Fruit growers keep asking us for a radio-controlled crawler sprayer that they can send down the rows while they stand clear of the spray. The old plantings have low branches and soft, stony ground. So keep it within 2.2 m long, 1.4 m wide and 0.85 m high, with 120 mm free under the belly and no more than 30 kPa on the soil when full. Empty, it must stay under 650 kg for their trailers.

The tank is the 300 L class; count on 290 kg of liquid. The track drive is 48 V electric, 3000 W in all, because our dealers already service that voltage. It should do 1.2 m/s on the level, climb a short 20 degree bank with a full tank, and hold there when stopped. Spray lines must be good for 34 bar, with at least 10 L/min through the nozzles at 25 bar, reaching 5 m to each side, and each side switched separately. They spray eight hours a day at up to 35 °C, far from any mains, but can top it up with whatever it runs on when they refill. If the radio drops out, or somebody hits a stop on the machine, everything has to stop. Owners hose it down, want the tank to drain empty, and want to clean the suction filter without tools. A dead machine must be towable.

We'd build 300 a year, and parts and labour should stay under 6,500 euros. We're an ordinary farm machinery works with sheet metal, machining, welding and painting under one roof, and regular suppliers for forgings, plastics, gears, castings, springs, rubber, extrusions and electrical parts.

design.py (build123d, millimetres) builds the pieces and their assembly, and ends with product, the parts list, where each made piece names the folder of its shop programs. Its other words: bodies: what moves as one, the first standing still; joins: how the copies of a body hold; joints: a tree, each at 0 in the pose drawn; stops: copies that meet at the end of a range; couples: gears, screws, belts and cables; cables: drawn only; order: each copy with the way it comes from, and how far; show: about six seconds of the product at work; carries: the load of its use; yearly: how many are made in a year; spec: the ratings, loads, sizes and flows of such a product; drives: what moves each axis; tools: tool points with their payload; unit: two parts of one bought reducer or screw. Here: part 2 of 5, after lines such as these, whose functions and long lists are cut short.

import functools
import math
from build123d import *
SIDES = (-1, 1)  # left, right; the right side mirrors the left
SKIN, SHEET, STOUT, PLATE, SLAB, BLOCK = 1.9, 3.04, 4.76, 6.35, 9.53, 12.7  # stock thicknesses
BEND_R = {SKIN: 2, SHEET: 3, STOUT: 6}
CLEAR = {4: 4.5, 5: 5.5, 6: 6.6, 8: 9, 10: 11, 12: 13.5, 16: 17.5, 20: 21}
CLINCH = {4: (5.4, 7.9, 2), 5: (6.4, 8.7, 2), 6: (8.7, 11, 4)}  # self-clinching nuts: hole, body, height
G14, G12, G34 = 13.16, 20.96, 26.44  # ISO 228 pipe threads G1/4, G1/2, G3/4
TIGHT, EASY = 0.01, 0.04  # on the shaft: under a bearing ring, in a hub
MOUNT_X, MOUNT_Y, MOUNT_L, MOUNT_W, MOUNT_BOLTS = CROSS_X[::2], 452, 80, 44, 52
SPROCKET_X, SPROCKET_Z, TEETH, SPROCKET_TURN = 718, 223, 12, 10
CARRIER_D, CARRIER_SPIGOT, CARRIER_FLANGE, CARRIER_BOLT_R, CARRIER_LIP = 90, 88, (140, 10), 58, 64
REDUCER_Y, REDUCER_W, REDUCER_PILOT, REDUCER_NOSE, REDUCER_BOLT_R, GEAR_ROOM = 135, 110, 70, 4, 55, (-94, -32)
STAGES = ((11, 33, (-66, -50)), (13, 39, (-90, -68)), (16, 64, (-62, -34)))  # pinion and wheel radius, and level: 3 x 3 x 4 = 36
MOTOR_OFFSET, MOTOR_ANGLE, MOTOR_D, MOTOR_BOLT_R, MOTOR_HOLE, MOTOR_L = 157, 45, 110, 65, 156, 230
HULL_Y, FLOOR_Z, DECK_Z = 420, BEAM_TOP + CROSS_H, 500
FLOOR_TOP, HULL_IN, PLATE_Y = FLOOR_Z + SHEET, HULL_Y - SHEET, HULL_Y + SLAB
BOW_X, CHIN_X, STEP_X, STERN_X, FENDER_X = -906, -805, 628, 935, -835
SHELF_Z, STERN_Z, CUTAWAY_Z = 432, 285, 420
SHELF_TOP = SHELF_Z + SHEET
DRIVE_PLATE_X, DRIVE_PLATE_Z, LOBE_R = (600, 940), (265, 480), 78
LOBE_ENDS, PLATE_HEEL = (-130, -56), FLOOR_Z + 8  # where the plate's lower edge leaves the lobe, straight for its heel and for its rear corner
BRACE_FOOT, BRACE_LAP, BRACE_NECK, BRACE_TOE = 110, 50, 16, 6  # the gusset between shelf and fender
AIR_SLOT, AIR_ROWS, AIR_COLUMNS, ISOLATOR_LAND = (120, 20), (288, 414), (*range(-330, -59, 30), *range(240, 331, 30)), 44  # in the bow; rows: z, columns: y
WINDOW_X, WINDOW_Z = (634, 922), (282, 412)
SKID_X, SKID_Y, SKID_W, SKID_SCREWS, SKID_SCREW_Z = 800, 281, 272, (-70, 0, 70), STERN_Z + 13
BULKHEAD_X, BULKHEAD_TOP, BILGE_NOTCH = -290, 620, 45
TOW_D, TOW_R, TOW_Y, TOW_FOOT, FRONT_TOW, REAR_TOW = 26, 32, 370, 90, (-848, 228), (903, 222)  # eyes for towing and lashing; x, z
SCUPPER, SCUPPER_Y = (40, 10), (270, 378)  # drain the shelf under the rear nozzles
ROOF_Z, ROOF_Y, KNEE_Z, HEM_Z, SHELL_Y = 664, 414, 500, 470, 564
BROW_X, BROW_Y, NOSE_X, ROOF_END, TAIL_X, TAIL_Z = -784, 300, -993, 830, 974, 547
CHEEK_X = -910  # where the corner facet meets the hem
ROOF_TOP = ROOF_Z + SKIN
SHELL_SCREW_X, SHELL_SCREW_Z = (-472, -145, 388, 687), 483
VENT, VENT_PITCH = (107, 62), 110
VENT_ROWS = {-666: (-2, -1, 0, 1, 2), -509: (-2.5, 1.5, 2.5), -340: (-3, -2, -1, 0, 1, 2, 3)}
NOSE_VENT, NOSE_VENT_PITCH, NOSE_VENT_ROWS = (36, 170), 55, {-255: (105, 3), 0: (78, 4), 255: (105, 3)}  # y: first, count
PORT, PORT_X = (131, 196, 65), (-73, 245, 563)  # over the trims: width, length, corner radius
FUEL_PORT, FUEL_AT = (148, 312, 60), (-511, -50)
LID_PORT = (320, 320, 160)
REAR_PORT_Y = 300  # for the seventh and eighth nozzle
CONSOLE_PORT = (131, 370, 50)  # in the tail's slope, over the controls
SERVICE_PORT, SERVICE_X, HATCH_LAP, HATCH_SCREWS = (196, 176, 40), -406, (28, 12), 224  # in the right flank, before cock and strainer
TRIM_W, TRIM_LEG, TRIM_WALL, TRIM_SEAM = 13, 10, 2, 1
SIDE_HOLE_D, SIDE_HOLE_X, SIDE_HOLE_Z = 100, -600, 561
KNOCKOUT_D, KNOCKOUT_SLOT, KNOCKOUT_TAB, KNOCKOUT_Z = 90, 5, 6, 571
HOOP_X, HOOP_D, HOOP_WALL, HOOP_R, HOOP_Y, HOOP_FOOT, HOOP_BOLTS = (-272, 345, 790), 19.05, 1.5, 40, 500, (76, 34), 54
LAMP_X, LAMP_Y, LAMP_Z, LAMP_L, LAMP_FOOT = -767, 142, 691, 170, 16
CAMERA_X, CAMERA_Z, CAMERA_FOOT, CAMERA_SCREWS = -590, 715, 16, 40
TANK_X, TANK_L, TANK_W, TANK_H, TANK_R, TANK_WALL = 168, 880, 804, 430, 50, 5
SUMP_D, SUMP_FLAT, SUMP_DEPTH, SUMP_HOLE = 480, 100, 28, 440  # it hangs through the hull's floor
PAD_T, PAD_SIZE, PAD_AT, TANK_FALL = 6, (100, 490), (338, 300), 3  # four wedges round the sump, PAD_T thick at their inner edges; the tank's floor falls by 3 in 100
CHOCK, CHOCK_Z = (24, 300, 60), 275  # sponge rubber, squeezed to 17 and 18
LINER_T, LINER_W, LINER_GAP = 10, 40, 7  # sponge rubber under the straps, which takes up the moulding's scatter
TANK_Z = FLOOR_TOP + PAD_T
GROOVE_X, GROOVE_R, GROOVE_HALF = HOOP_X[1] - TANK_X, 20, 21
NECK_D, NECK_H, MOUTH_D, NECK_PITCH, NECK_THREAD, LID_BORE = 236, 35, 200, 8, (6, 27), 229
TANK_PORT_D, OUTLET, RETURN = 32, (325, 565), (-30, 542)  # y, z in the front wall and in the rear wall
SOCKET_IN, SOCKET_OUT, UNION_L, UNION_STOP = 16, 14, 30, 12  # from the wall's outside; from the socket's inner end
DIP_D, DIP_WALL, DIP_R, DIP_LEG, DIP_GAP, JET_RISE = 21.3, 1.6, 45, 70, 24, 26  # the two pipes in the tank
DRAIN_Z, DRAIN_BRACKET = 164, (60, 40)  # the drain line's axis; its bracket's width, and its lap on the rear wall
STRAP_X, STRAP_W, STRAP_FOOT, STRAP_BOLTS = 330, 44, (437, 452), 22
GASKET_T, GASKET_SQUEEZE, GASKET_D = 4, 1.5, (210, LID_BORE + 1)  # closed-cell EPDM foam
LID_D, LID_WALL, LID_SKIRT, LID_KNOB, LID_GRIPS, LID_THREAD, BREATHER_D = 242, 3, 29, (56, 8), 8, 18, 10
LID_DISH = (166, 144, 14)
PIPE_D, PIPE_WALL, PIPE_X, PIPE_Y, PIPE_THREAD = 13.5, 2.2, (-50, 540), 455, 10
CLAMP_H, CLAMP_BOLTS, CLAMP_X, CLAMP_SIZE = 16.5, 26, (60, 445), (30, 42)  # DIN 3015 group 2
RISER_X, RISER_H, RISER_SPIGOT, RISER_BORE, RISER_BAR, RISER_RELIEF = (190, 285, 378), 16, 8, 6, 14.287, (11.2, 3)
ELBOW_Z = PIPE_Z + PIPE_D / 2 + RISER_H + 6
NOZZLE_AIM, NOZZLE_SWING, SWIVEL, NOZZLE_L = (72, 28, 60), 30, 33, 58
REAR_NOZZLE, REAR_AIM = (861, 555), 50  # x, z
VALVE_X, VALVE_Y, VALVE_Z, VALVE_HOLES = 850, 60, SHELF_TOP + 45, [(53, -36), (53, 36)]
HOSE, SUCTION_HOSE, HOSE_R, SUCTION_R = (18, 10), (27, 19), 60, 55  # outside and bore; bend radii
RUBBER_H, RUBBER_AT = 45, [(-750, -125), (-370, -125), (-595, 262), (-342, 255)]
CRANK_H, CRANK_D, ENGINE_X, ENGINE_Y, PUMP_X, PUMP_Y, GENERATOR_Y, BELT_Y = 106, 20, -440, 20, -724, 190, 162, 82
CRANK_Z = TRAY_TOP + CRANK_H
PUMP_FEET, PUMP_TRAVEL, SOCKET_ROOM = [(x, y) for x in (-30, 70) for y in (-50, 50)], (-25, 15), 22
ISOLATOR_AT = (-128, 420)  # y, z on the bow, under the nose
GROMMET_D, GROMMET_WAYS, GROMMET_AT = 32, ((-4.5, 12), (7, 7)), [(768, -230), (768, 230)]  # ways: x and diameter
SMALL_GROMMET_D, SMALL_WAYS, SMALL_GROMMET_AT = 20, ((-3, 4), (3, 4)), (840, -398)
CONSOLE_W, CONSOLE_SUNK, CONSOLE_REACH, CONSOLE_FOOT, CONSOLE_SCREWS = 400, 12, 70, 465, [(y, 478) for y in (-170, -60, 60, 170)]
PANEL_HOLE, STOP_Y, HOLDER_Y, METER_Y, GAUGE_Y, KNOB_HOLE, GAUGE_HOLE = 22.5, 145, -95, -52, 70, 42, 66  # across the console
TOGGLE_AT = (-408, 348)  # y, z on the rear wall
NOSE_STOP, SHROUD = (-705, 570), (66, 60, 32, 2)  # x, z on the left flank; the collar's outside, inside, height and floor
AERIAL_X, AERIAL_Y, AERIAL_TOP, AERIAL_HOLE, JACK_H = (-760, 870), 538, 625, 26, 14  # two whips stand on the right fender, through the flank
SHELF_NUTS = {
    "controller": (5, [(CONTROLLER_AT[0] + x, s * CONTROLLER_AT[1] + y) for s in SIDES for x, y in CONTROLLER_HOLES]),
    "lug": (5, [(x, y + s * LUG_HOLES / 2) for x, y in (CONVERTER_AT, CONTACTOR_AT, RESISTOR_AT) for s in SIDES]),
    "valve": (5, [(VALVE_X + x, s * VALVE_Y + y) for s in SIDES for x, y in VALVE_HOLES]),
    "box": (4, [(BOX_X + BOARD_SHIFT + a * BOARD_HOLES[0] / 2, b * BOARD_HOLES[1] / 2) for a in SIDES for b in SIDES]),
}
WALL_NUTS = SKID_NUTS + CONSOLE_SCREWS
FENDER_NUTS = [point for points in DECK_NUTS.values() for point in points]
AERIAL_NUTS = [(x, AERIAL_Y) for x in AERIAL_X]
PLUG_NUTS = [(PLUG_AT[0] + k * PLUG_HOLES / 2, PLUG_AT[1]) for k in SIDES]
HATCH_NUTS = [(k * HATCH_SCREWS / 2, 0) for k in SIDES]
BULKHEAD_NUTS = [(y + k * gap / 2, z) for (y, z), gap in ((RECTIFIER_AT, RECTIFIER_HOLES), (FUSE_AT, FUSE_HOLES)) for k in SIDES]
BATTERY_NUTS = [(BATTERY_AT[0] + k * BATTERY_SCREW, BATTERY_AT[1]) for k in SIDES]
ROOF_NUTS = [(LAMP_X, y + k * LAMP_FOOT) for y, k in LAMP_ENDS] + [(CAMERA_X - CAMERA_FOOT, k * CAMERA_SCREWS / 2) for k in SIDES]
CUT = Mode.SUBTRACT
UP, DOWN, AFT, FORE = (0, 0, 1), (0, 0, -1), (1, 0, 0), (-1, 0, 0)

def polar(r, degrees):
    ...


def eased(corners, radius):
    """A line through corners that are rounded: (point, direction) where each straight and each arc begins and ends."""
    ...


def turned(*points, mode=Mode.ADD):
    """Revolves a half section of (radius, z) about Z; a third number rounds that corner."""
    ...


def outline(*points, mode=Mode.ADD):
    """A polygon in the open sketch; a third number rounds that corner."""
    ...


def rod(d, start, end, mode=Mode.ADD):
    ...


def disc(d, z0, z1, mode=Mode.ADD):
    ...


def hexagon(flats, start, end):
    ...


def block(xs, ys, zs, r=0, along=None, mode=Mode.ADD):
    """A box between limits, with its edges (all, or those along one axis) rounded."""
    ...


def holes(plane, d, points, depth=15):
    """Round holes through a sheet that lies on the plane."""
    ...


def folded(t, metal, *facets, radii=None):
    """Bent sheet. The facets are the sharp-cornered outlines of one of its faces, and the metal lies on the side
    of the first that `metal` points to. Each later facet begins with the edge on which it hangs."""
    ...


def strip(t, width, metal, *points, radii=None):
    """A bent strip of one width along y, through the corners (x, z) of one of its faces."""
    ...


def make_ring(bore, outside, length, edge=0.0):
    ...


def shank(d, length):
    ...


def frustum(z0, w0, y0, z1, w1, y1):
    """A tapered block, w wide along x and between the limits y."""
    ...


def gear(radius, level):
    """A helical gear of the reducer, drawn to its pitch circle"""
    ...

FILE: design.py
def make_reducer_input():
    with BuildPart() as sleeve:
        disc(34, -48, -5)
        disc(40, GEAR_ROOM[1] - 4, GEAR_ROOM[1] - 0.2)
        disc(20, GEAR_ROOM[0] - 10, -48)
        gear(STAGES[0][0], STAGES[0][2])
        disc(19.04, -45, -5, CUT)
        block((0, 12.3), (-3, 3), (-45, -5), mode=CUT)
    return sleeve.part


MOTOR_BACK, RELEASE_Z = 165, 24  # where the brake begins, and its lever on it


def make_motor_stator():
    """z = 0 is the face of its flange; the terminal box lies on +x"""
    with BuildPart() as stator:
        with BuildSketch():
            Rectangle(MOTOR_D + 2, MOTOR_D + 2)
            Circle(MOTOR_HOLE / 2 - 3, mode=Mode.INTERSECT)
            with PolarLocations(MOTOR_BOLT_R, 4, start_angle=45):
                Circle(CLEAR[8] / 2, mode=CUT)
        extrude(amount=12)
        with BuildSketch(Plane.XY.offset(12)):
            Circle(MOTOR_D / 2 - 5)
            with PolarLocations(MOTOR_D / 2 - 3, 20):
                Rectangle(6, 4)
        extrude(amount=MOTOR_BACK - 12)
        disc(80 - EASY, -3, 0)
        block((45, 82), (-28, 28), (65, 125), 4, Axis.X)
        disc(19.4, -3, MOTOR_BACK, CUT)
        disc(60, 22, MOTOR_BACK - 14, CUT)
    return stator.part


def make_motor_rotor():
    with BuildPart() as rotor:
        disc(19, -40, MOTOR_L - 8)
        block((0, 12), (-3, 3), (-38, -8))
        disc(58, 30, MOTOR_BACK - 28)
        disc(70, MOTOR_BACK + 3, MOTOR_BACK + 9)  # brake disc
        disc(90, MOTOR_L - 22, MOTOR_L - 20)
        with BuildSketch(Plane.XY.offset(MOTOR_L - 20)):
            with PolarLocations(26, 7):
                Rectangle(36, 2)
        extrude(amount=12)
    return rotor.part


def make_hall_board():
    return make_ring(26, 60, 6)


def make_motor_brake():
    """Its hand release points aft and is reached through the drive plate's window"""
    with BuildPart() as brake:
        turned((37, 0), (45, 0), (45, 38), (10, 38), (10, 9.3), (37, 9.3))
        rod(8, (-40, 0, RELEASE_Z), (-70, 0, RELEASE_Z))
        rod(14, (-70, 0, RELEASE_Z), (-95, 0, RELEASE_Z))
    return brake.part


def make_motor_cowl():
    r, length = MOTOR_D / 2, MOTOR_L - MOTOR_BACK
    with BuildPart() as cowl:
        turned((r - 6, 0), (r, 0), (r, length, 12), (0, length), (0, length - 1), (r - 1, length - 1, 11), (r - 1, 1), (r - 6, 1))
        grid = [(11 * (i + j / 2), 11 * j * math.sin(math.radians(60))) for i in range(-5, 6) for j in range(-4, 5)]
        holes(Plane.XY.offset(length), 6, [p for p in grid if math.hypot(*p) < 39], 2)
        block((-r, 3 - r), (-5, 5), (RELEASE_Z - 6, RELEASE_Z + 16), mode=CUT)
    return cowl.part


# ---------------------------------------------------------------- hull
def pump_slots(plane, width):
    """Along the pump's travel, at its four feet."""
    with BuildSketch(plane) as slots:
        with Locations(*[(PUMP_X + x + sum(PUMP_TRAVEL) / 2, PUMP_Y + y) for x, y in PUMP_FEET]):
            SlotCenterToCenter(PUMP_TRAVEL[1] - PUMP_TRAVEL[0], width)
    extrude(slots.sketch, PLATE, both=True, mode=CUT)


def bow_plane(y, z):
    """On the outside of the bow, facing out."""
    rise = Vector(BOW_X - CHIN_X, 0, DECK_Z - SHEET - FLOOR_Z)
    return Plane(Vector(CHIN_X, y, FLOOR_Z) + rise * (z - FLOOR_Z) / rise.Z, x_dir=(0, 1, 0), z_dir=(-rise.Z, 0, rise.X))


def make_hull_floor():
    """Bow, floor, step and rear shelf in one strip."""
    with BuildPart() as floor:
        strip(SHEET, 2 * HULL_IN, (1, 0, 1), (BOW_X, DECK_Z - SHEET), (CHIN_X, FLOOR_Z), (STEP_X, FLOOR_Z), (STEP_X, SHELF_Z), (STERN_X, SHELF_Z))
        bottom, shelf = Plane.XY.offset(FLOOR_Z), Plane.XY.offset(SHELF_Z)
        holes(bottom, CLEAR[10], RUBBER_AT)
        holes(bottom, CLINCH[6][0], BATTERY_NUTS)
        pump_slots(bottom, SOCKET_ROOM)  # a socket reaches the pump's bolts from below
        holes(bottom, SUMP_HOLE, [(TANK_X, 0)])
        holes(bow_plane(*ISOLATOR_AT), PANEL_HOLE, [(0, 0)])
        for z in AIR_ROWS:  # cool air for the battery and the engine's fan, a finger's length away from the belt
            with BuildSketch(bow_plane(0, z)):
                with Locations(*[(y, 0) for y in AIR_COLUMNS if math.dist((y, z), ISOLATOR_AT) > ISOLATOR_LAND]):
                    SlotOverall(*AIR_SLOT, rotation=90)
            extrude(amount=PLATE, both=True, mode=CUT)
        holes(bottom, 16, [(x, y) for x in (-330, 590) for y in (-150, 150)])  # bilge drains
        holes(shelf, GROMMET_D, GROMMET_AT)
        holes(shelf, SMALL_GROMMET_D, [SMALL_GROMMET_AT])
        for d, points in SHELF_NUTS.values():
            holes(shelf, CLINCH[d][0], points)
    return floor.part


def hull_side(s):
    """Wall, fender and the lip that the shell is screwed to."""
    y, lip, z = s * HULL_Y, s * (SHELL_Y - SHEET), DECK_Z - SHEET
    with BuildPart() as side:
        folded(SHEET, (0, -s, 0),
               [(CHIN_X, y, FLOOR_Z), (STEP_X, y, FLOOR_Z), (STEP_X, y, CUTAWAY_Z), (STERN_X, y, CUTAWAY_Z), (STERN_X, y, z), (BOW_X, y, z)],
               [(BOW_X, y, z), (STERN_X, y, z), (STERN_X, lip, z), (FENDER_X, lip, z), (BOW_X, lip - s * (FENDER_X - BOW_X), z)],
               [(FENDER_X, lip, z), (STERN_X, lip, z), (STERN_X, lip, HEM_Z), (FENDER_X, lip, HEM_Z)])
        holes(Plane.XY.offset(z), CLINCH[6][0], [(x, s * y) for x, y in FENDER_NUTS], 5)
        holes(Plane.XZ.offset(-lip), CLINCH[6][0], [(x, SHELL_SCREW_Z) for x in SHELL_SCREW_X], 5)
    return side.part


def make_hull_side_left():
    with BuildPart() as side:
        add(hull_side(-1))
        holes(Plane.XY.offset(DECK_Z), CLINCH[5][0], PLUG_NUTS, 5)
    return side.part


def make_hull_side_right():
    with BuildPart() as side:
        add(mirror(hull_side(-1), Plane.XZ, mode=Mode.PRIVATE))
        holes(Plane.XY.offset(DECK_Z), CLINCH[6][0], AERIAL_NUTS, 5)
    return side.part


def make_rear_wall():
    """Drawn as y and z of the machine"""
    width, height = SCUPPER
    with BuildPart() as wall:
        with BuildSketch():
            outline((-HULL_Y, STERN_Z), (HULL_Y, STERN_Z), (HULL_Y, DECK_Z - SHEET), (-HULL_Y, DECK_Z - SHEET))
            with Locations(*[(s * y, SHELF_TOP + height / 2) for s in SIDES for y in SCUPPER_Y]):
                SlotOverall(width, height, mode=CUT)
        extrude(amount=SHEET)
        holes(Plane.XY, 12.4, [TOGGLE_AT])
        holes(Plane.XY, CLINCH[6][0], WALL_NUTS)
    return wall.part


def make_shelf_gusset():
    """Stands over the step and laps on the fender, which it holds when the hull twists; drawn as y and z of the machine"""
    foot, lap, toe = HULL_IN - BRACE_FOOT, HULL_IN + BRACE_LAP, BRACE_TOE
    with BuildPart() as gusset:
        with BuildSketch():
            outline((foot, SHELF_TOP), (HULL_IN - toe, SHELF_TOP), (HULL_IN, SHELF_TOP + toe), (HULL_IN, DECK_Z, BEND_R[SHEET] + SHEET), (lap, DECK_Z), (lap, DECK_Z + toe),
                    (HULL_IN - BRACE_NECK, DECK_Z + BRACE_NECK, 20), (foot, SHELF_TOP + toe))
        extrude(amount=STOUT)
    return gusset.part


def make_drain_bracket():
    """Hangs from the rear wall and carries the drain cock, about whose axis it is drawn"""
    width, lap = DRAIN_BRACKET
    half, top = width / 2, STERN_Z + lap - DRAIN_Z
    with BuildPart() as bracket:
        with BuildSketch():
            outline((-half, 5 - half, 20), (half, 5 - half, 20), (half, top), (-half, top))
            Circle(G34 / 2 + 0.28, mode=CUT)
        extrude(amount=PLATE)
    return bracket.part


def make_tow_eye():
    """Welded round the chin, on floor and bow; drawn as x and z of the machine"""
    (x, z), top = FRONT_TOW, bow_plane(0, FLOOR_Z + TOW_FOOT).origin
    with BuildPart() as eye:
        with BuildSketch():
            outline((CHIN_X + TOW_FOOT, FLOOR_Z), (CHIN_X, FLOOR_Z), (top.X, top.Z), (x - TOW_R, z + TOW_R / 2, TOW_R - 4), (x - TOW_R, z - TOW_R, TOW_R - 4), (CHIN_X + TOW_FOOT - 10, z - TOW_R, 10))
            with Locations(FRONT_TOW):
                Circle(TOW_D / 2, mode=CUT)
        extrude(amount=SLAB)
    return eye.part


def make_skid_plate():
    """Closes a motor's bay from below; it is screwed on the rear wall, so that the motor can be lowered out."""
    x, z = STERN_X + 2 * SHEET, DRIVE_PLATE_Z[0]
    with BuildPart() as skid:
        strip(SHEET, SKID_W, UP, (SKID_X, z), (x - 16, z), (x, z + 16), (x, SKID_SCREW_Z + 11))
        holes(Plane.YZ.offset(x), CLEAR[6], [(y, SKID_SCREW_Z) for y in SKID_SCREWS], 5)
    return skid.part


def make_bulkhead():
    """Keeps heat and splashes apart; the cables pass its lower corners"""
    with BuildPart() as wall:
        with BuildSketch():
            right = [(HULL_IN - BILGE_NOTCH, FLOOR_TOP), (HULL_IN - BILGE_NOTCH, FLOOR_TOP + BILGE_NOTCH, 12), (HULL_IN, FLOOR_TOP + BILGE_NOTCH),
                     (HULL_IN, DECK_Z - 10), (HULL_IN - 20, DECK_Z - 10, 5), (HULL_IN - 20, BULKHEAD_TOP, 40)]
            outline(*right, *[(-p[0], *p[1:]) for p in right[::-1]])
        extrude(amount=SHEET)
        holes(Plane.XY, 56, [OUTLET])
        holes(Plane.XY, CLINCH[5][0], BULKHEAD_NUTS)
    return wall.part


def make_drive_plate():
    """Drawn as x and z of the machine, about the sprocket's axis."""
    (x0, x1), (z0, z1), (u0, u1), (w0, w1) = DRIVE_PLATE_X, DRIVE_PLATE_Z, WINDOW_X, WINDOW_Z
    lobe = [(SPROCKET_X + x, SPROCKET_Z + z) for x, z in (polar(LOBE_R, angle) for angle in LOBE_ENDS)]
    with BuildPart() as plate:
        with BuildSketch():
            with Locations((-SPROCKET_X, -SPROCKET_Z)):
                outline((x0, PLATE_HEEL), *lobe, (x1 - STERN_Z + z0, z0), (x1, STERN_Z), (x1, z1), (x0, z1))
                outline((u0, w0 + 24, 12), (SPROCKET_X + 30, w0 + 24, 20), (SPROCKET_X + 65, w0, 12), (u1 - 16, w0, 8), (u1, w0 + 16, 8), (u1, w1, 20), (u0, w1, 20), mode=CUT)
            Circle(LOBE_R)
            Circle(CARRIER_SPIGOT / 2, mode=CUT)
            with PolarLocations(CARRIER_BOLT_R, 4, start_angle=45):
                Circle(5, mode=CUT)
        extrude(amount=SLAB)
    return plate.part


def make_reducer_plate():
    """Drawn as x and z of the machine, about the sprocket's axis; its rear corner is a towing eye"""
    with BuildPart() as plate:
        with BuildSketch():
            with Locations((-SPROCKET_X, -SPROCKET_Z)):
                outline((STEP_X, SPROCKET_Z - LOBE_R, 40), (SPROCKET_X + LOBE_R, SPROCKET_Z - LOBE_R, 40), (STERN_X, REAR_TOW[1] - TOW_R, TOW_R), (STERN_X, SHELF_Z),
                        (STEP_X + 10, SHELF_Z), (STEP_X, SHELF_Z - 10))
                with Locations(REAR_TOW):
                    Circle(TOW_D / 2, mode=CUT)
            Circle(REDUCER_PILOT / 2, mode=CUT)
            with PolarLocations(REDUCER_BOLT_R, 4):
                Circle(CLEAR[10] / 2, mode=CUT)
            with Locations(polar(MOTOR_OFFSET, MOTOR_ANGLE)):
                Circle(MOTOR_HOLE / 2, mode=CUT)
        extrude(amount=PLATE)
    return plate.part


def make_hull_bracket():
    """Its foot points along +x from the hull's wall."""
    with BuildPart() as bracket:
        strip(STOUT, MOUNT_L, UP, (MOUNT_Y + MOUNT_W / 2 - HULL_Y, 0), (0, 0), (0, 28))
        holes(Plane.XY, CLEAR[10], [(MOUNT_Y - HULL_Y, k * MOUNT_BOLTS / 2) for k in SIDES])
    return bracket.part


def make_nozzle_bracket():
    """Stands in the corner of shelf and rear wall, drawn about the rear nozzle's axis"""
    x, z = REAR_NOZZLE
    with BuildPart() as bracket:
        with BuildSketch():
            with Locations((-x, -z)):
                outline((STERN_X - 100, SHELF_TOP), (STERN_X, SHELF_TOP), (STERN_X, DECK_Z - 5), (x + 8, z + 18, 10), (x - 18, z + 18, 10), (x - 18, z - 10, 10), (STERN_X - 50, DECK_Z - 10),
                        (STERN_X - 50, SHELF_TOP + 20, 10), (STERN_X - 100, SHELF_TOP + 10))
            Circle(6.8, mode=CUT)
        extrude(amount=SHEET)
    return bracket.part


# ---------------------------------------------------------------- shell
# Five panels welded at their outer corners, since the whole blank is wider than the laser's table
def shell_corners(s):
    """Brow, shoulder, nose, cheek, knee, roof end, tail top, tail knee and tail hem on one side."""
    shoulder = BROW_X + ROOF_Y - BROW_Y
    knee = CHEEK_X + (KNEE_Z - HEM_Z) / (ROOF_Z - HEM_Z) * (shoulder - ROOF_Y - CHEEK_X + SHELL_Y)
    points = [(BROW_X, BROW_Y, ROOF_Z), (shoulder, ROOF_Y, ROOF_Z), (NOSE_X, SHELL_Y + NOSE_X - CHEEK_X, HEM_Z), (CHEEK_X, SHELL_Y, HEM_Z), (knee, SHELL_Y, KNEE_Z),
              (ROOF_END, ROOF_Y, ROOF_Z), (TAIL_X, flank_y(TAIL_Z), TAIL_Z), (TAIL_X, SHELL_Y, KNEE_Z), (TAIL_X, SHELL_Y, HEM_Z)]
    return [Vector(x, s * y, z) for x, y, z in points]


def flank_y(z):
    return SHELL_Y + (ROOF_Y - SHELL_Y) * (z - KNEE_Z) / (ROOF_Z - KNEE_Z)


def flank_plane(s, x, z=(ROOF_Z + KNEE_Z) / 2):
    return Plane((x, s * flank_y(z), z), x_dir=AFT, z_dir=(0, s * (ROOF_Z - KNEE_Z), SHELL_Y - ROOF_Y))


def tail_plane(s):
    fall = Vector(TAIL_X - ROOF_END, 0, TAIL_Z - ROOF_Z)
    return Plane(Vector(ROOF_END, s * REAR_PORT_Y, ROOF_Z) + fall / 2, x_dir=fall, z_dir=(-fall.Z, 0, fall.X))


def roof_plane(x, y):
    return Plane((x, y, ROOF_Z), x_dir=AFT, z_dir=UP)


def opening(size, less):
    """The outline of a trimmed opening, smaller by less all round."""
    w, h, r = size[0] - 2 * less, size[1] - 2 * less, size[2] - less
    return Circle(r) if w == h == 2 * r else RectangleRounded(w, h, r)


def cut_opening(plane, size, less=TRIM_LEG):
    with BuildSketch(plane) as window:
        opening(size, less)
    extrude(window.sketch, 2 * SKIN, both=True, mode=CUT)


def diamonds(plane, size, points):
    with BuildSketch(plane) as vents:
        with Locations(*points):
            outline((size[0] / 2, 0), (0, size[1] / 2), (-size[0] / 2, 0), (0, -size[1] / 2))
    extrude(vents.sketch, 2 * SKIN, both=True, mode=CUT)


def make_shell_roof():
    """Nose, roof and tail in one strip."""
    (brow, shoulder, nose, _, _, end, tail, knee, hem), right = shell_corners(-1), shell_corners(1)
    fall = Vector(NOSE_X - BROW_X, 0, HEM_Z - ROOF_Z)
    with BuildPart() as roof:
        folded(SKIN, UP, [brow, shoulder, end, right[5], right[1], right[0]], [brow, right[0], right[2], nose],
               [end, right[5], right[6], tail], [tail, right[6], right[7], right[8], hem, knee])
        diamonds(roof_plane(0, 0), VENT, [(x, k * VENT_PITCH) for x, row in VENT_ROWS.items() for k in row])
        diamonds(Plane((BROW_X, 0, ROOF_Z), x_dir=fall, z_dir=(fall.Z, 0, -fall.X)), NOSE_VENT,
                 [(first + k * NOSE_VENT_PITCH, y) for y, (first, count) in NOSE_VENT_ROWS.items() for k in range(count)])
        cut_opening(roof_plane(*FUEL_AT), FUEL_PORT)
        cut_opening(roof_plane(TANK_X, 0), LID_PORT)
        for s in SIDES:
            cut_opening(tail_plane(s), PORT)
        cut_opening(tail_plane(0), CONSOLE_PORT)
        holes(roof_plane(0, 0), CLINCH[6][0], ROOF_NUTS, 5)
    return roof.part


def shell_flank():
    """What both flanks share, drawn on the left."""
    _, shoulder, _, cheek, front, end, tail, knee, hem = shell_corners(-1)
    with BuildPart() as flank:
        folded(SKIN, UP, [shoulder, front, knee, tail, end], [front, knee, hem, cheek])
        for x in PORT_X:
            cut_opening(flank_plane(-1, x), PORT)
        holes(flank_plane(-1, SIDE_HOLE_X, SIDE_HOLE_Z), SIDE_HOLE_D, [(0, 0)], 5)
        holes(Plane.XZ.offset(SHELL_Y), CLEAR[6], [(x, SHELL_SCREW_Z) for x in SHELL_SCREW_X], 5)
    return flank.part


def make_shell_flank_left():
    with BuildPart() as flank:
        add(shell_flank())
        holes(flank_plane(-1, *NOSE_STOP), PANEL_HOLE, [(0, 0)], 5)
    return flank.part


def make_shell_flank_right():
    with BuildPart() as flank:
        add(mirror(shell_flank(), Plane.XZ, mode=Mode.PRIVATE))
        cut_opening(flank_plane(1, SERVICE_X), SERVICE_PORT, 0)
        holes(flank_plane(1, SERVICE_X), CLINCH[6][0], HATCH_NUTS, 5)
        for x in AERIAL_X:
            holes(flank_plane(1, x, KNEE_Z + (ROOF_Z - KNEE_Z) * (SHELL_Y - AERIAL_Y) / (SHELL_Y - ROOF_Y)), AERIAL_HOLE, [(0, 0)], 5)
    return flank.part


def make_service_hatch():
    """Comes off with two thumb screws"""
    with BuildPart() as hatch:
        with BuildSketch():
            RectangleRounded(SERVICE_PORT[0] + 2 * HATCH_LAP[0], SERVICE_PORT[1] + 2 * HATCH_LAP[1], SERVICE_PORT[2])
            with Locations(*HATCH_NUTS):
                Circle(CLEAR[6] / 2, mode=CUT)
        extrude(amount=SKIN)
    return hatch.part


def corner_plane(s):
    """On the corner facet, about its knock-out; x runs level toward the flank."""
    brow, shoulder, nose, cheek, knee, *_ = shell_corners(s)
    fall = (ROOF_Z - KNOCKOUT_Z) / (ROOF_Z - HEM_Z)
    middle = (brow + (nose - brow) * fall + shoulder + (knee - shoulder) * ((ROOF_Z - KNOCKOUT_Z) / (ROOF_Z - KNEE_Z))) / 2
    return Plane(middle, x_dir=shoulder - brow, z_dir=(shoulder - brow).cross(brow - nose))


def make_shell_corner():
    """Flat, so the right one is the left one turned over."""
    brow, shoulder, nose, cheek, knee, *_ = [corner_plane(-1).to_local_coords(p) for p in shell_corners(-1)]
    with BuildPart() as corner:
        with BuildSketch(mode=Mode.PRIVATE) as slots:
            Circle(KNOCKOUT_D / 2)
            Circle(KNOCKOUT_D / 2 - KNOCKOUT_SLOT, mode=CUT)
            with PolarLocations(0, 2, angular_range=180):
                Rectangle(2 * KNOCKOUT_D, KNOCKOUT_TAB, mode=CUT)
        with BuildSketch():
            outline(*[(p.X, p.Y) for p in (brow, nose, cheek, knee, shoulder)])
            add(slots.sketch, mode=CUT)
        extrude(amount=SKIN)
    return corner.part


def make_trim(size):
    """U-section edging round an opening, whose ends butt on +x; the sheet lies from z = 0 to SKIN."""
    with BuildPart() as trim:
        with BuildSketch(Plane.XY.offset(-TRIM_WALL)):
            opening(size, 0)
            add(opening_face(size, TRIM_W), mode=CUT)
        extrude(amount=SKIN + 2 * TRIM_WALL)
        fillet(trim.edges().filter_by(Plane.XY), 1.2)
        with BuildSketch():
            opening(size, -1)
            add(opening_face(size, TRIM_LEG), mode=CUT)
        extrude(amount=SKIN, mode=CUT)
        block((0, size[0]), (-TRIM_SEAM / 2, TRIM_SEAM / 2), (-TRIM_W, TRIM_W), mode=CUT)
    return trim.part


def opening_face(size, less):
    with BuildSketch() as face:
        opening(size, less)
    return face.sketch


def hoop_corners():
    """The centre line (y, z) of half a hoop, 1 clear of the flank; z = 0 stands on its foot."""
    slope = (ROOF_Z - KNEE_Z) / (SHELL_Y - ROOF_Y)
    drop, foot = (HOOP_D / 2 + 1) * math.hypot(1, slope), DECK_Z + STOUT
    knee, top = KNEE_Z + (SHELL_Y - HOOP_Y) * slope - drop, ROOF_Z - HOOP_D / 2
    return [(HOOP_Y, 0), (HOOP_Y, knee - foot), (HOOP_Y - (top - knee) / slope, top - foot)]


def make_shell_hoop():
    """Carries the roof"""
    half = hoop_corners()
    with BuildPart() as hoop:
        with BuildLine(Plane.YZ) as line:
            FilletPolyline(*half, *[(-y, z) for y, z in half[::-1]], radius=HOOP_R)
        with BuildSketch():
            with Locations((0, HOOP_Y)):
                Circle(HOOP_D / 2)
                Circle(HOOP_D / 2 - HOOP_WALL, mode=CUT)
        sweep(path=line.wire())
    return hoop.part


def make_hoop_foot():
    with BuildPart() as foot:
        with BuildSketch():
            RectangleRounded(*HOOP_FOOT, 6)
            with GridLocations(HOOP_BOLTS, 1, 2, 1):
                Circle(CLEAR[6] / 2, mode=CUT)
            Circle(3, mode=CUT)  # vents the tube
        extrude(amount=STOUT)
    return foot.part

def make_lamp():
    """Pivots about y; its lens faces -x, behind a lip."""
    half = LAMP_L / 2
    body = [(-13, -22, 2), (14, -22, 12), (39, -9, 8), (39, 9, 8), (14, 22, 12), (-13, 22, 2)]
    with BuildPart() as lamp:
        with BuildSketch(Plane.XZ):
            outline(*body)
        extrude(amount=half, both=True)
        with BuildSketch(Plane.XZ):
            with Locations(*[(x, k * 22) for x in (-4, 2) for k in SIDES]):
                Rectangle(2, 3)
            with Locations((13, 0)):
                with PolarLocations(24, 7, start_angle=-54, angular_range=126):
                    Rectangle(14, 2.5)
        extrude(amount=half - 5, both=True, mode=CUT)
        block((-13, -12), (9 - half, half - 9), (-16, 16), mode=CUT)
        add(make_lamp_lens(), mode=CUT)
        for k in SIDES:
            rod(6, (0, k * half, 0), (0, k * (half - 12), 0), CUT)
            rod(5, (24, k * half, 4), (24, k * (half + 1.5), 4))
    return lamp.part


def make_lamp_lens():
    with BuildPart() as lens:
        block((-12, -10), (8 - LAMP_L / 2, LAMP_L / 2 - 8), (-17, 17))
    return lens.part


def make_lamp_bracket():
    """Its foot points along +x from the lamp's end."""
    rise = LAMP_Z - ROOF_TOP
    with BuildPart() as bracket:
        strip(SKIN, 22, UP, (LAMP_FOOT + 10, 0), (0, 0), (0, rise + 11))
        holes(Plane.XY, CLEAR[6], [(LAMP_FOOT, 0)], 5)
        holes(Plane.YZ, CLEAR[6], [(0, rise)], 5)
    return bracket.part


def make_camera():
    """z = 0 is the level of its two screws, x = 0 the bracket's face."""
    with BuildPart() as camera:
        block((-22, 0), (-30, 30), (-12, 12), 2, Axis.X)
        for k in SIDES:
            rod(4, (0, k * CAMERA_SCREWS / 2, 0), (-12, k * CAMERA_SCREWS / 2, 0), CUT)
        rod(9, (0, 0, 0), (SHEET + 0.5, 0, 0))  # the lead's boot
    return camera.part


def make_camera_head():
    with BuildPart() as head:
        with BuildSketch(Plane.XZ):
            outline((-24, 12), (12, 12, 1), (14, 35, 2), (-34, 35, 1))
        extrude(amount=48, both=True)
        rod(16, (-20, 0, 23), (-31, 0, 23))
    return head.part


def make_camera_bracket():
    rise = CAMERA_Z - ROOF_TOP
    with BuildPart() as bracket:
        strip(SHEET, CAMERA_SCREWS + 22, DOWN, (-CAMERA_FOOT - 11, SHEET), (0, SHEET), (0, rise + 10))
        holes(Plane.XY, CLEAR[6], [(-CAMERA_FOOT, k * CAMERA_SCREWS / 2) for k in SIDES], 5)
        holes(Plane.YZ, CLEAR[4], [(k * CAMERA_SCREWS / 2, rise) for k in SIDES], 5)
        holes(Plane.YZ, 10, [(0, rise)], 5)
    return bracket.part


# ---------------------------------------------------------------- tank
def tank_body(less):
    """The tank's outside, smaller by less all round; Its floor falls to a sump in the middle, and crosses z = 0 at the pads' inner edges. Two grooves stiffen it and clear a hoop."""
    x, y, side, a = TANK_L / 2 - less, TANK_W / 2 - less, TANK_W / 2 + 0.1, GROOVE_HALF
    with BuildPart() as body:
        block((-x, x), (-y, y), (less + TANK_FALL, TANK_H - less), TANK_R - less)
        w, d = [p + PAD_SIZE[0] / 2 for p in PAD_AT]  # the floor falls from the pads' outer edges
        add(frustum(less - 2 * TANK_FALL, 2 * (w - 300), (300 - d, d - 300), less + TANK_FALL, 2 * w, (-d, d)))
        turned((0, less - SUMP_DEPTH), (SUMP_FLAT / 2, less - SUMP_DEPTH, 60), (SUMP_D / 2, less), (0, less))
        for k in SIDES:
            with BuildLine(Plane.YZ.offset(k * GROOVE_X)) as way:
                FilletPolyline((-side, -20), (-side, TANK_H + 0.1), (side, TANK_H + 0.1), (side, -20), radius=TANK_R + 0.1)
            with BuildSketch(Plane.XY.offset(-20)):
                with Locations((k * GROOVE_X, -side)):
                    outline((-2 * a, -8), (2 * a, -8), (2 * a, 0), (a, 0, 12), (0, a, GROOVE_R), (-a, 0, 12), (-2 * a, 0))
                if less:
                    offset(amount=less, kind=Kind.INTERSECTION)
            sweep(path=way.wire(), mode=CUT)
    return body.part


def make_tank():
    """Rotationally moulded; it holds 287 L"""
    with BuildPart() as tank:
        add(tank_body(0))
        add(tank_body(TANK_WALL), mode=CUT)
        holes(Plane.XY.offset(TANK_H), MOUTH_D, [(0, 0)])
        for k, (y, z) in zip(SIDES, (OUTLET, RETURN)):
            holes(Plane.YZ.offset(k * TANK_L / 2), TANK_PORT_D, [(y, z - TANK_Z)])
        holes(Plane.XY.offset(-SUMP_DEPTH), TANK_PORT_D, [(0, 0)])
    return tank.part


def make_neck_ring():
    """Hot-plate welded round the tank's mouth, on z = 0; its top pilots the lid onto a moulded buttress thread"""
    r, pilot, mouth, (first, last) = NECK_D / 2, LID_BORE / 2 - 0.3, MOUTH_D / 2, NECK_THREAD
    with BuildPart() as ring:
        turned((mouth, 0), (r + 2, 0), (r + 2, first - 2), (r, first - 2), (r, last), (pilot, last + 2), (pilot - 0.1, NECK_H, 2), (mouth, NECK_H))
    return ring.part


def make_tank_lid():
    """z = 0 bears on the gasket. The skirt screws on the neck; the breather sits in the knob."""
    w, neck, bore, (top, bottom, depth), (knob, high) = LID_WALL, NECK_D / 2, LID_BORE / 2, LID_DISH, LID_KNOB
    floor, skirt, thread = w - depth, LID_D / 2, LID_THREAD + NECK_PITCH / 2 - LID_SKIRT
    with BuildPart() as lid:
        turned((BREATHER_D / 2, floor + high), (knob / 2 - 1, floor + high, 2), (knob / 2, floor, 1), (bottom / 2, floor, 3), (top / 2, w, 3), (skirt - 0.3, w, 5), (skirt, -5),
               (skirt + 1, -7), (skirt + 1.4, -LID_SKIRT), (neck, -LID_SKIRT), (neck, thread), (bore + 0.2, thread), (bore, 0), (top / 2 + 1.4, 0), (bottom / 2 + 1.4, floor - w, 5),
               (knob / 2 - w + 0.3, floor - w, 3), (knob / 2 - w - 0.7, floor + high - w), (BREATHER_D / 2, floor + high - w))
        with BuildSketch(Plane.XY.offset(-LID_SKIRT), mode=Mode.PRIVATE) as grip:
            with Locations((skirt + 1, 0)):
                Rectangle(5, 3)
        grip = extrude(grip.sketch, LID_SKIRT - 8, taper=1, mode=Mode.PRIVATE)
        with PolarLocations(0, LID_GRIPS):
            add(grip)
    return lid.part


def make_lid_gasket():
    return make_ring(*GASKET_D, GASKET_T)


def make_lid_breather():
    """z = 0 is the top of the knob"""
    r = BREATHER_D / 2
    with BuildPart() as breather:
        turned((3, 1), (r + 2, 1), (r + 2, 0), (r, 0), (r, -LID_WALL), (r + 1.5, -LID_WALL), (r + 1.5, -LID_WALL - 2), (r - 0.5, -17), (3, -17))
    return breather.part


def make_filling_basket():
    r = MOUTH_D / 2
    with BuildPart() as basket:
        turned((0, -150), (r - 20, -150), (r - 1, 0), (r + 4, 0), (r + 4, 1.5), (r - 2.5, 1.5), (r - 21.5, -148.5), (0, -148.5))
        with BuildSketch(Plane.XY.offset(-150)):
            with GridLocations(12, 1, 9, 1):
                Rectangle(4, 100)
        extrude(amount=2, mode=CUT)
    return basket.part


def make_tank_pad():
    """Cut from an extruded wedge; its thick edge, on +x, lies away from the sump"""
    half, length = PAD_SIZE[0] / 2, PAD_SIZE[1]
    with BuildPart() as pad:
        with BuildSketch(Plane.XZ):
            outline((-half, 0), (half, 0), (half, PAD_T + TANK_FALL), (-half, PAD_T))
        extrude(amount=length / 2, both=True)
    return pad.part


def make_tank_chock():
    """Glued on at x = 0; it takes the full tank's push when the machine brakes or climbs."""
    with BuildPart() as chock:
        block((0, CHOCK[0]), (-CHOCK[1] / 2, CHOCK[1] / 2), (0, CHOCK[2]))
        chamfer(chock.edges().filter_by(Axis.Y).group_by(Axis.X)[-1], 6)
    return chock.part


STRAP_HALF, STRAP_TOP, STRAP_R = TANK_W / 2 + LINER_GAP, TANK_Z + TANK_H + LINER_GAP - DECK_Z, TANK_R + LINER_GAP  # its inside


def make_tank_strap():
    """Over the tank from fender to fender, drawn along x; z = 0 lies on the fenders"""
    half, top = STRAP_HALF + SHEET, STRAP_TOP + SHEET
    with BuildPart() as strap:
        strip(SHEET, STRAP_W, DOWN, (-STRAP_FOOT[1], SHEET), (-half, SHEET), (-half, top), (half, top), (half, SHEET), (STRAP_FOOT[1], SHEET), radii=(3, STRAP_R, STRAP_R, 3))
        holes(Plane.XY, CLEAR[6], [(s * STRAP_FOOT[0], k * STRAP_BOLTS / 2) for s in SIDES for k in SIDES], 5)
    return strap.part


def make_strap_liner():
    """Stuck inside a strap, and drawn at its free thickness."""
    with BuildPart() as liner:
        with BuildSketch(Plane.XZ):
            for less, mode in ((0, Mode.ADD), (LINER_T, CUT)):
                x, z, r = STRAP_HALF - less, STRAP_TOP - less, STRAP_R - less
                outline((-x, 2 * LINER_T), (x, 2 * LINER_T), (x, z, r), (-x, z, r), mode=mode)
        extrude(amount=LINER_W / 2, both=True)
    return liner.part


def make_tank_socket():
    """Spin-welded into the tank's wall, whose outside is z = 0."""
    with BuildPart() as socket:
        turned((G34 / 2, -SOCKET_IN), (TANK_PORT_D / 2, -SOCKET_IN), (TANK_PORT_D / 2, 0), (24, 0), (24, 4), (19, 4), (19, SOCKET_OUT), (G34 / 2, SOCKET_OUT))
    return socket.part


TANK_FRONT, TANK_REAR, SUMP_Z = TANK_X - TANK_L / 2, TANK_X + TANK_L / 2, TANK_Z - SUMP_DEPTH


def make_pipe_union():
    """Screws into a socket from inside the tank, at z = 0; its olive grips the pipe."""
    with BuildPart() as union:
        disc(G34, -12, 0)
        hexagon(32, (0, 0, 0), (0, 0, 8))
        disc(28, 8, UNION_STOP + 2)
        hexagon(34, (0, 0, UNION_STOP + 2), (0, 0, UNION_L))
        disc(DIP_D - 2 * DIP_WALL, -12, UNION_STOP, CUT)
        disc(DIP_D, UNION_STOP, UNION_L, CUT)
    return union.part


def pickup_corners():
    x = TANK_FRONT + SOCKET_IN + UNION_STOP
    return [(x, *OUTLET), (x + DIP_LEG, *OUTLET), (TANK_X, 0, SUMP_Z + TANK_WALL + DIP_GAP + DIP_LEG), (TANK_X, 0, SUMP_Z + TANK_WALL + DIP_GAP)]


def agitator_corners():
    x, (y, z), low, leg = TANK_REAR - SOCKET_IN - UNION_STOP, RETURN, TANK_Z + TANK_WALL + JET_RISE, DIP_LEG + 20
    return [(x, y, z), (x - leg, y, z), (x - leg, y, low), (x - 2 * leg, y, low)]


def make_pickup():
    """From the outlet down to 24 above the bottom of the sump"""
    return laid_hose((DIP_D, DIP_D - 2 * DIP_WALL), DIP_R, *pickup_corners())


def make_agitator_pipe():
    """Leads the regulator's surplus down to the jet, which blows along the floor"""
    return laid_hose((DIP_D, DIP_D - 2 * DIP_WALL), DIP_R, *agitator_corners())


def make_agitator_jet():
    """The pipe ends at z = 0. Its jet of 4 draws four times as much liquid again through the windows."""
    grip = UNION_STOP - UNION_L
    with BuildPart() as jet:
        hexagon(34, (0, 0, grip), (0, 0, 0))
        turned((15, 0), (15, 30), (10, 38), (15, 64), (12.5, 64), (7, 38), (12, 28), (12, 16), (2, 20), (2, 12), (9, 4), (9, 0))
        disc(DIP_D, grip, 0, CUT)
        rod(10, (-16, 0, 24), (16, 0, 24), CUT)
    return jet.part


# ---------------------------------------------------------------- spray lines
def make_manifold():
    """Along z from its front end; the risers stand on +x."""
    length, r = PIPE_X[1] - PIPE_X[0], PIPE_D / 2
    end = [(r - PIPE_WALL, 0), (G14 / 2 - 1, 0), (G14 / 2, 1), (G14 / 2, PIPE_THREAD + 3), (r, PIPE_THREAD + 3.5)]
    with BuildPart() as pipe:
        turned(*end, *[(x, length - z) for x, z in end[::-1]])
        for x in RISER_X:
            rod(RISER_SPIGOT, (0, 0, x - PIPE_X[0]), (PIPE_D, 0, x - PIPE_X[0]), CUT)
    return pipe.part


def make_riser():
    """z = 0 stands on the crown of the pipe."""
    spigot, root, thread = RISER_SPIGOT / 2 - 0.1, RISER_RELIEF[0] / 2, RISER_H - PIPE_THREAD
    with BuildPart() as riser:
        turned((RISER_BORE / 2, -2.5), (spigot, -2.5), (spigot, 0), (RISER_BAR / 2, 0), (RISER_BAR / 2, thread - RISER_RELIEF[1]), (root, thread - RISER_RELIEF[1]),
               (root, thread), (G14 / 2, thread), (G14 / 2, RISER_H - 1), (G14 / 2 - 1, RISER_H), (RISER_BORE / 2, RISER_H))
    return riser.part


def make_clamp_stand():
    with BuildPart() as stand:
        with BuildSketch():
            RectangleRounded(CLAMP_SIZE[0], CLAMP_SIZE[1] + 4, 3)
            with GridLocations(1, CLAMP_BOLTS, 1, 2):
                Circle(CLEAR[6] / 2, mode=CUT)
        extrude(amount=BLOCK)
    return stand.part


def make_clamp_half():
    """The pipe lies along x on the origin."""
    w, length = CLAMP_SIZE
    with BuildPart() as half:
        block((-w / 2, w / 2), (-length / 2, length / 2), (0.4, CLAMP_H), 3, Axis.Z)
        rod(PIPE_D, (-w, 0, 0), (w, 0, 0), CUT)
        holes(Plane.XY, CLEAR[6], [(0, k * CLAMP_BOLTS / 2) for k in SIDES], 20)
    return half.part


def make_nozzle_swivel():
    """Screws on at z = 0; the head turns on its spindle."""
    with BuildPart() as swivel:
        hexagon(17, (0, 0, 0), (0, 0, 13))
        turned((0, 13), (8, 13), (8, 15), (11, 15), (11, 18), (7.5, 19), (7.5, SWIVEL - 9), (6, SWIVEL - 9), (6, SWIVEL + 9), (8.5, SWIVEL + 9), (8.5, SWIVEL + 12), (0, SWIVEL + 14))
        disc(G14, 0, 12, CUT)
        disc(6, 0, SWIVEL + 4, CUT)
        turned((4.5, SWIVEL - 3), (6, SWIVEL - 3), (6, SWIVEL + 3), (4.5, SWIVEL + 3), mode=CUT)
        rod(5, (-7, 0, SWIVEL), (7, 0, SWIVEL), CUT)
    return swivel.part


def make_nozzle_head():
    """Turns about z and sprays along +x."""
    with BuildPart() as head:
        disc(21, -9, 9)
        rod(14, (0, 0, 0), (NOZZLE_L - 12, 0, 0))
        hexagon(16, (18, 0, 0), (25, 0, 0))
        hexagon(17, (31, 0, 0), (NOZZLE_L - 12, 0, 0))
        rod(12, (NOZZLE_L - 12, 0, 0), (NOZZLE_L - 7, 0, 0))
        disc(12.06, -9, 9, CUT)
        rod(5, (0, 0, 0), (NOZZLE_L, 0, 0), CUT)
    return head.part


def make_nozzle_cap():
    """Its disc has an orifice of 1."""
    with BuildPart() as cap:
        turned((6, 0), (9.5, 0), (9.5, 9), (8, 12), (5.5, 12), (3, 7), (0.5, 7), (0.5, 6), (6, 6))
    return cap.part


def crimp_end(plane, start):
    """Stem and ferrule for the pressure hose, which ends at start; along z of the plane."""
    with BuildPart() as end:
        turned((0, start - 2), (HOSE[0] / 2 + 1.5, start - 2), (HOSE[0] / 2 + 1.5, start + 20), (HOSE[0] / 2, start + 20), (HOSE[0] / 2, start), (HOSE[1] / 2, start), (HOSE[1] / 2, start + 22), (0, start + 22))
    add(plane * end.part)


TAIL_STOP, ELBOW_STOP = 10, 16  # where the hose ends in its fitting


def make_hose_tail(thread):
    """Its thread points to -z."""
    with BuildPart() as tail:
        disc(thread, -12, 0)
        hexagon(round(thread + 6), (0, 0, 0), (0, 0, TAIL_STOP - 2))
        crimp_end(Plane.XY, TAIL_STOP)
        disc(7.5, -12, 40, CUT)
    return tail.part


def elbow_body():
    """Screws down on a riser; leaves along +x from the origin."""
    hexagon(17, (0, 0, -15), (0, 0, -6))
    turned((0, -6), (8, -6), (8, 8, 4), (0, 8))
    rod(14, (0, 0, 0), (ELBOW_STOP - 2, 0, 0))


def elbow_bores():
    disc(G14, -15, -5, CUT)
    disc(7.5, -5, 3.7, CUT)
    rod(7.4, (0, 0, 0), (50, 0, 0), CUT)


def make_hose_elbow():
    with BuildPart() as elbow:
        elbow_body()
        crimp_end(Plane.YZ, ELBOW_STOP)
        elbow_bores()
    return elbow.part


STREET_L = 22  # to the shoulder of its thread


def make_street_elbow():
    with BuildPart() as elbow:
        elbow_body()
        rod(15, (ELBOW_STOP - 2, 0, 0), (STREET_L, 0, 0))
        rod(G14, (STREET_L, 0, 0), (STREET_L + 10, 0, 0))
        elbow_bores()
    return elbow.part


VALVE_HALF, TEE_REACH = 32, 36
CONSOLE = tail_plane(0).offset(-CONSOLE_SUNK)  # its face, with x down the slope
STALK = (CONSOLE.origin.X - VALVE_X) / CONSOLE.z_dir.X  # from there in to the regulator's seat, which lies over the tee
REGULATOR = CONSOLE.origin - CONSOLE.z_dir * STALK - Vector(VALVE_X, 0, VALVE_Z)
KNOB_SEAT, GAUGE_PORT, BYPASS_PORT = (REGULATOR + CONSOLE.z_dir * (STALK - 8), REGULATOR + Vector(0, GAUGE_Y, 0) + CONSOLE.z_dir * (STALK - 30), REGULATOR - Vector(30, 0, 0))


def make_distributor():
    """A tee between the two valves, with its inlet turned toward +y. Regulator and gauge rise from it to the console"""
    half, knee, branch, way = VALVE_Y - VALVE_HALF, REGULATOR + Vector(0, GAUGE_Y, 0), (0, 0, 30), CONSOLE.z_dir
    with BuildPart() as tee:
        rod(28, (0, -half, 0), (0, half, 0))
        rod(G12, (0, -half - 12, 0), (0, half + 12, 0))
        rod(24, (0, 0, 0), (-TEE_REACH, 0, 0))
        rod(28, (-TEE_REACH, -14, 0), (-TEE_REACH, half, 0))
        rod(22, (0, 0, 0), REGULATOR)
        rod(38, REGULATOR - Vector(0, 17, 0), REGULATOR + Vector(0, 17, 0))
        rod(30, REGULATOR, KNOB_SEAT)
        rod(28, REGULATOR, BYPASS_PORT)
        rod(12, branch, knee)
        rod(20, knee - way * 14, GAUGE_PORT)
        rod(12, (0, -50, 0), (0, 50, 0), CUT)
        rod(11, (0, 0, 0), (-TEE_REACH, 0, 0), CUT)
        rod(12, (-TEE_REACH, -7, 0), (-TEE_REACH, half, 0), CUT)
        rod(G12, (-TEE_REACH, half - 14, 0), (-TEE_REACH, half, 0), CUT)
        rod(10, (0, 0, 0), REGULATOR + Vector(0, 0, 5), CUT)
        rod(6, REGULATOR, BYPASS_PORT, CUT)
        rod(G12, BYPASS_PORT + Vector(13, 0, 0), BYPASS_PORT, CUT)
        rod(10, KNOB_SEAT - way * 11, KNOB_SEAT, CUT)
        rod(3, branch, knee, CUT)
        rod(5, knee - way * 4, GAUGE_PORT, CUT)
        rod(G14, GAUGE_PORT - way * 11, GAUGE_PORT, CUT)
    return tee.part


def make_regulator_knob():
    with BuildPart() as knob:
        with BuildSketch():
            Circle(16)
            with PolarLocations(16, 10):
                Circle(2.5)
        extrude(amount=34)
        shank(10, 10)
    return knob.part


def make_pressure_gauge():
    """Its connection is at the back."""
    with BuildPart() as gauge:
        disc(G14, -10, 0)
        hexagon(14, (0, 0, 0), (0, 0, 10))
        disc(63, 10, 38)
        disc(57, 36, 38, CUT)
    return gauge.part


def make_spray_valve():
    """Flow along y; its motor lies on +x, and it stands on the shelf"""
    foot = SHELF_TOP - VALVE_Z
    with BuildPart() as valve:
        hexagon(27, (0, -VALVE_HALF, 0), (0, VALVE_HALF, 0))
        rod(36, (0, -16, 0), (0, 16, 0))
        rod(22, (0, 0, 0), (28, 0, 0))
        block((28, 78), (-28, 28), (foot + 3, 24), 6, Axis.X)
        block((-8, 40), (-12, 12), (foot, foot + 3))
        block((40, 66), (-44, 44), (foot, foot + 3))
        block((-8, 8), (-10, 10), (foot + 3, -12))
        add(Solid.make_sphere(12.05), mode=CUT)
        rod(8.1, (0, 0, 0), (50, 0, 0), CUT)
        rod(12, (0, -VALVE_HALF, 0), (0, VALVE_HALF, 0), CUT)
        for k in SIDES:
            rod(G12, (0, k * VALVE_HALF, 0), (0, k * (VALVE_HALF - 14), 0), CUT)
        holes(Plane.XY.offset(foot), CLEAR[5], VALVE_HOLES, 4)
    return valve.part


def make_spray_ball():
    with BuildPart() as ball:
        Sphere(12)
        rod(8, (0, 0, 0), (49, 0, 0))
        rod(12, (0, -13, 0), (0, 13, 0), CUT)
    return ball.part


COCK_L, STRAINER_L, STEM_D, BARB_D = 66, 84, 19.6, 21
BOWL_D, BOWL_L, BOWL_THREAD, BOWL_SEAT = 56, 90, 48, 20
ELBOW_REACH, BARB_NUT, SPOUT_THREAD = 20, 16, 18


def make_tank_cock():
    """Flow along +z from its thread; the stem stands on +x"""
    with BuildPart() as cock:
        disc(G34, -12, 0)
        hexagon(32, (0, 0, 0), (0, 0, COCK_L))
        disc(42, 18, 50)
        rod(18, (0, 0, 34), (28, 0, 34))
        add(Pos(0, 0, 34) * Solid.make_sphere(16.05), mode=CUT)
        rod(9.1, (0, 0, 34), (30, 0, 34), CUT)
        disc(19, -12, COCK_L, CUT)
        disc(G34, COCK_L - 13, COCK_L, CUT)
    return cock.part


def make_cock_ball():
    with BuildPart() as ball:
        Sphere(16)
        rod(9, (0, 0, 0), (35, 0, 0))
        block((32, 35), (-9, 9), (-9, 72), 4, Axis.X)
        disc(19, -17, 17, CUT)
    return ball.part


def barbed_stem(z):
    """For the suction hose, which is pushed on as far as z."""
    turned((0, z), (STEM_D / 2, z), (STEM_D / 2, z + 21), (BARB_D / 2, z + 21), (9.5, z + 28), (0, z + 28))


def make_strainer():
    """Its head; the bowl screws on toward +y."""
    middle = STRAINER_L / 2
    with BuildPart() as strainer:
        disc(G34, -12, 0)
        disc(34, 0, STRAINER_L)
        rod(BOWL_D, (0, -20, middle), (0, BOWL_SEAT, middle))
        rod(BOWL_THREAD, (0, BOWL_SEAT, middle), (0, BOWL_SEAT + 12, middle))
        barbed_stem(STRAINER_L)
        disc(19, -12, middle, CUT)
        disc(15, middle, STRAINER_L + 28, CUT)
        rod(40, (0, -14, middle), (0, BOWL_SEAT + 12, middle), CUT)
    return strainer.part


def make_strainer_bowl():
    """It holds the mesh, and is unscrewed by hand through the service hatch."""
    r, thread = BOWL_D / 2, BOWL_THREAD / 2
    with BuildPart() as bowl:
        turned((thread, 0), (r, 0), (r, 20), (r - 3, 24), (r - 4, BOWL_L, 8), (0, BOWL_L), (0, BOWL_L - 3), (r - 7, BOWL_L - 3, 5), (r - 6, 16), (thread, 16))
    return bowl.part


def make_drain_elbow():
    """Spin-welded into the sump from below and flush with its inside; its spigot stands on +x"""
    face = SUMP_Z - DRAIN_Z
    with BuildPart() as elbow:
        disc(30, -17, ELBOW_REACH)
        rod(28, (0, 0, 0), (face, 0, 0))
        rod(48, (face - 4, 0, 0), (face, 0, 0))
        rod(TANK_PORT_D, (face, 0, 0), (face + TANK_WALL, 0, 0))
        barbed_stem(ELBOW_REACH)
        rod(19, (-8, 0, 0), (face + TANK_WALL, 0, 0), CUT)
        disc(15, 0, ELBOW_REACH + 28, CUT)
    return elbow.part


def make_drain_barb():
    with BuildPart() as barb:
        hexagon(32, (0, 0, 0), (0, 0, BARB_NUT))
        barbed_stem(BARB_NUT)
        disc(G34, 0, 13, CUT)
        disc(15, 0, BARB_NUT + 28, CUT)
    return barb.part


def make_drain_spout():
    """Clamps the cock to its bracket; a hose pushed on here leads the liquid away."""
    with BuildPart() as spout:
        disc(G34, -SPOUT_THREAD, 0)
        hexagon(32, (0, 0, 0), (0, 0, 8))
        barbed_stem(8)
        disc(15, -SPOUT_THREAD, 36, CUT)
    return spout.part


def make_hose_clip():
    r = SUCTION_HOSE[0] / 2
    with BuildPart() as clip:
        disc(2 * r + 1.6, 0, 12)
        rod(9, (r + 4, -10, 6), (r + 4, 10, 6))
        disc(2 * r, 0, 12, CUT)
    return clip.part


def make_hose(size, start, leaving, between, end, entering):
    """Straight on its fittings, and in easy curves between them."""
    start, leaving, end, entering = Vector(start), Vector(leaving).normalized(), Vector(end), Vector(entering).normalized()
    a, b = start + leaving * 30, end - entering * 30
    with BuildPart() as hose:
        with BuildLine() as way:
            Line(start, a)
            Spline(a, *between, b, tangents=(leaving, entering))
            Line(b, end)
        with BuildSketch(Plane(start, z_dir=leaving)):
            Circle(size[0] / 2)
            Circle(size[1] / 2, mode=CUT)
        sweep(path=way.wire())
    return hose.part


def laid_hose(size, radius, *corners):
    """Straights and even bends."""
    marks = eased(corners, radius)
    with BuildPart() as hose:
        with BuildLine() as way:
            for k, ((a, leaving), (b, _)) in enumerate(zip(marks, marks[1:])):
                TangentArc(a, b, tangent=leaving) if k % 2 else Line(a, b)
        with BuildSketch(Plane(marks[0][0], z_dir=marks[0][1])):
            Circle(size[0] / 2)
            Circle(size[1] / 2, mode=CUT)
        sweep(path=way.wire())
    return hose.part


FEED_TURN = 22  # the inlet elbow points inward by this
REAR_BRACKET_Y = REAR_PORT_Y + SWIVEL
HEAD_X = 130
OUTLET_PORT, INLET_PORT = (HEAD_X, 65, 72), (HEAD_X - 15, OUTLET[0] - PUMP_Y, -50)  # on the pump
PUMP_AT, TEE_AT = Vector(PUMP_X, PUMP_Y, CRANK_Z), Vector(VALVE_X, 0, VALVE_Z)
COCK_X, RETURN_X, DRAIN_COCK_X = TANK_FRONT - SOCKET_OUT, TANK_REAR + SOCKET_OUT, STERN_X - PLATE - COCK_L


def make_feed_hose(s):
    way = Vector(polar(1, FEED_TURN)[0], -s * polar(1, FEED_TURN)[1], 0)
    return make_hose(HOSE, Vector(RISER_X[1], s * PIPE_Y, ELBOW_Z) + way * ELBOW_STOP, way,
                     [(400, s * 425, 555), (545, s * 424, 542), (660, s * 432, 534), (760, s * 428, 534), (838, s * 350, 522), (VALVE_X, s * 230, 495)],
                     (VALVE_X, s * (VALVE_Y + VALVE_HALF + TAIL_STOP), VALVE_Z), (0, -s, 0))


def make_rear_hose(s):
    x, z = REAR_NOZZLE
    return laid_hose(HOSE, HOSE_R + 10, (RISER_X[2] + ELBOW_STOP, s * PIPE_Y, ELBOW_Z), (436, s * PIPE_Y, ELBOW_Z), (540, s * 430, 596), (670, s * 436, 566), (x, s * 446, z),
                     (x, s * (REAR_BRACKET_Y + SHEET + TAIL_STOP), z))


def make_pressure_hose():
    """Lies along the right fender."""
    start, x, z = PUMP_AT + Vector(OUTLET_PORT) + Vector(0, TAIL_STOP, 0), VALVE_X - TEE_REACH, DECK_Z + HOSE[0] / 2 + 1
    return laid_hose(HOSE, HOSE_R, start, start + Vector(0, 65, 0), (-520, 410, z + 4), (-390, 530, z), (620, 530, z), (x, 340, z), (x, 220, z), (x, 130, VALVE_Z),
                     (x, VALVE_Y - VALVE_HALF + TAIL_STOP, VALVE_Z))


def make_bypass_hose():
    """From the regulator over the control box to the tank's rear wall."""
    start, end = TEE_AT + BYPASS_PORT - Vector(TAIL_STOP, 0, 0), Vector(RETURN_X + TAIL_STOP, *RETURN)
    return laid_hose(HOSE, 2 * HOSE_R, start, start - Vector(50, 0, 0), end + Vector(50, 0, 0), end)


def make_drain_hose():
    """Under the belly and between the two reducers."""
    return laid_hose(SUCTION_HOSE, SUCTION_R, (TANK_X + ELBOW_REACH, 0, DRAIN_Z), (DRAIN_COCK_X - BARB_NUT, 0, DRAIN_Z))


def make_suction_hose():
    """Its loop on the floor lets the pump slide and shake."""
    start, end = Vector(COCK_X - COCK_L - STRAINER_L, *OUTLET), PUMP_AT + Vector(INLET_PORT) - Vector(16, 0, 0)
    y, z, front = HULL_IN - 25, FLOOR_TOP + 16, PUMP_X - 45
    return laid_hose(SUCTION_HOSE, SUCTION_R, start, start - Vector(86, 0, 0), (start.X - 86, y, z), (front, y, z), (front, end.Y, end.Z), end)
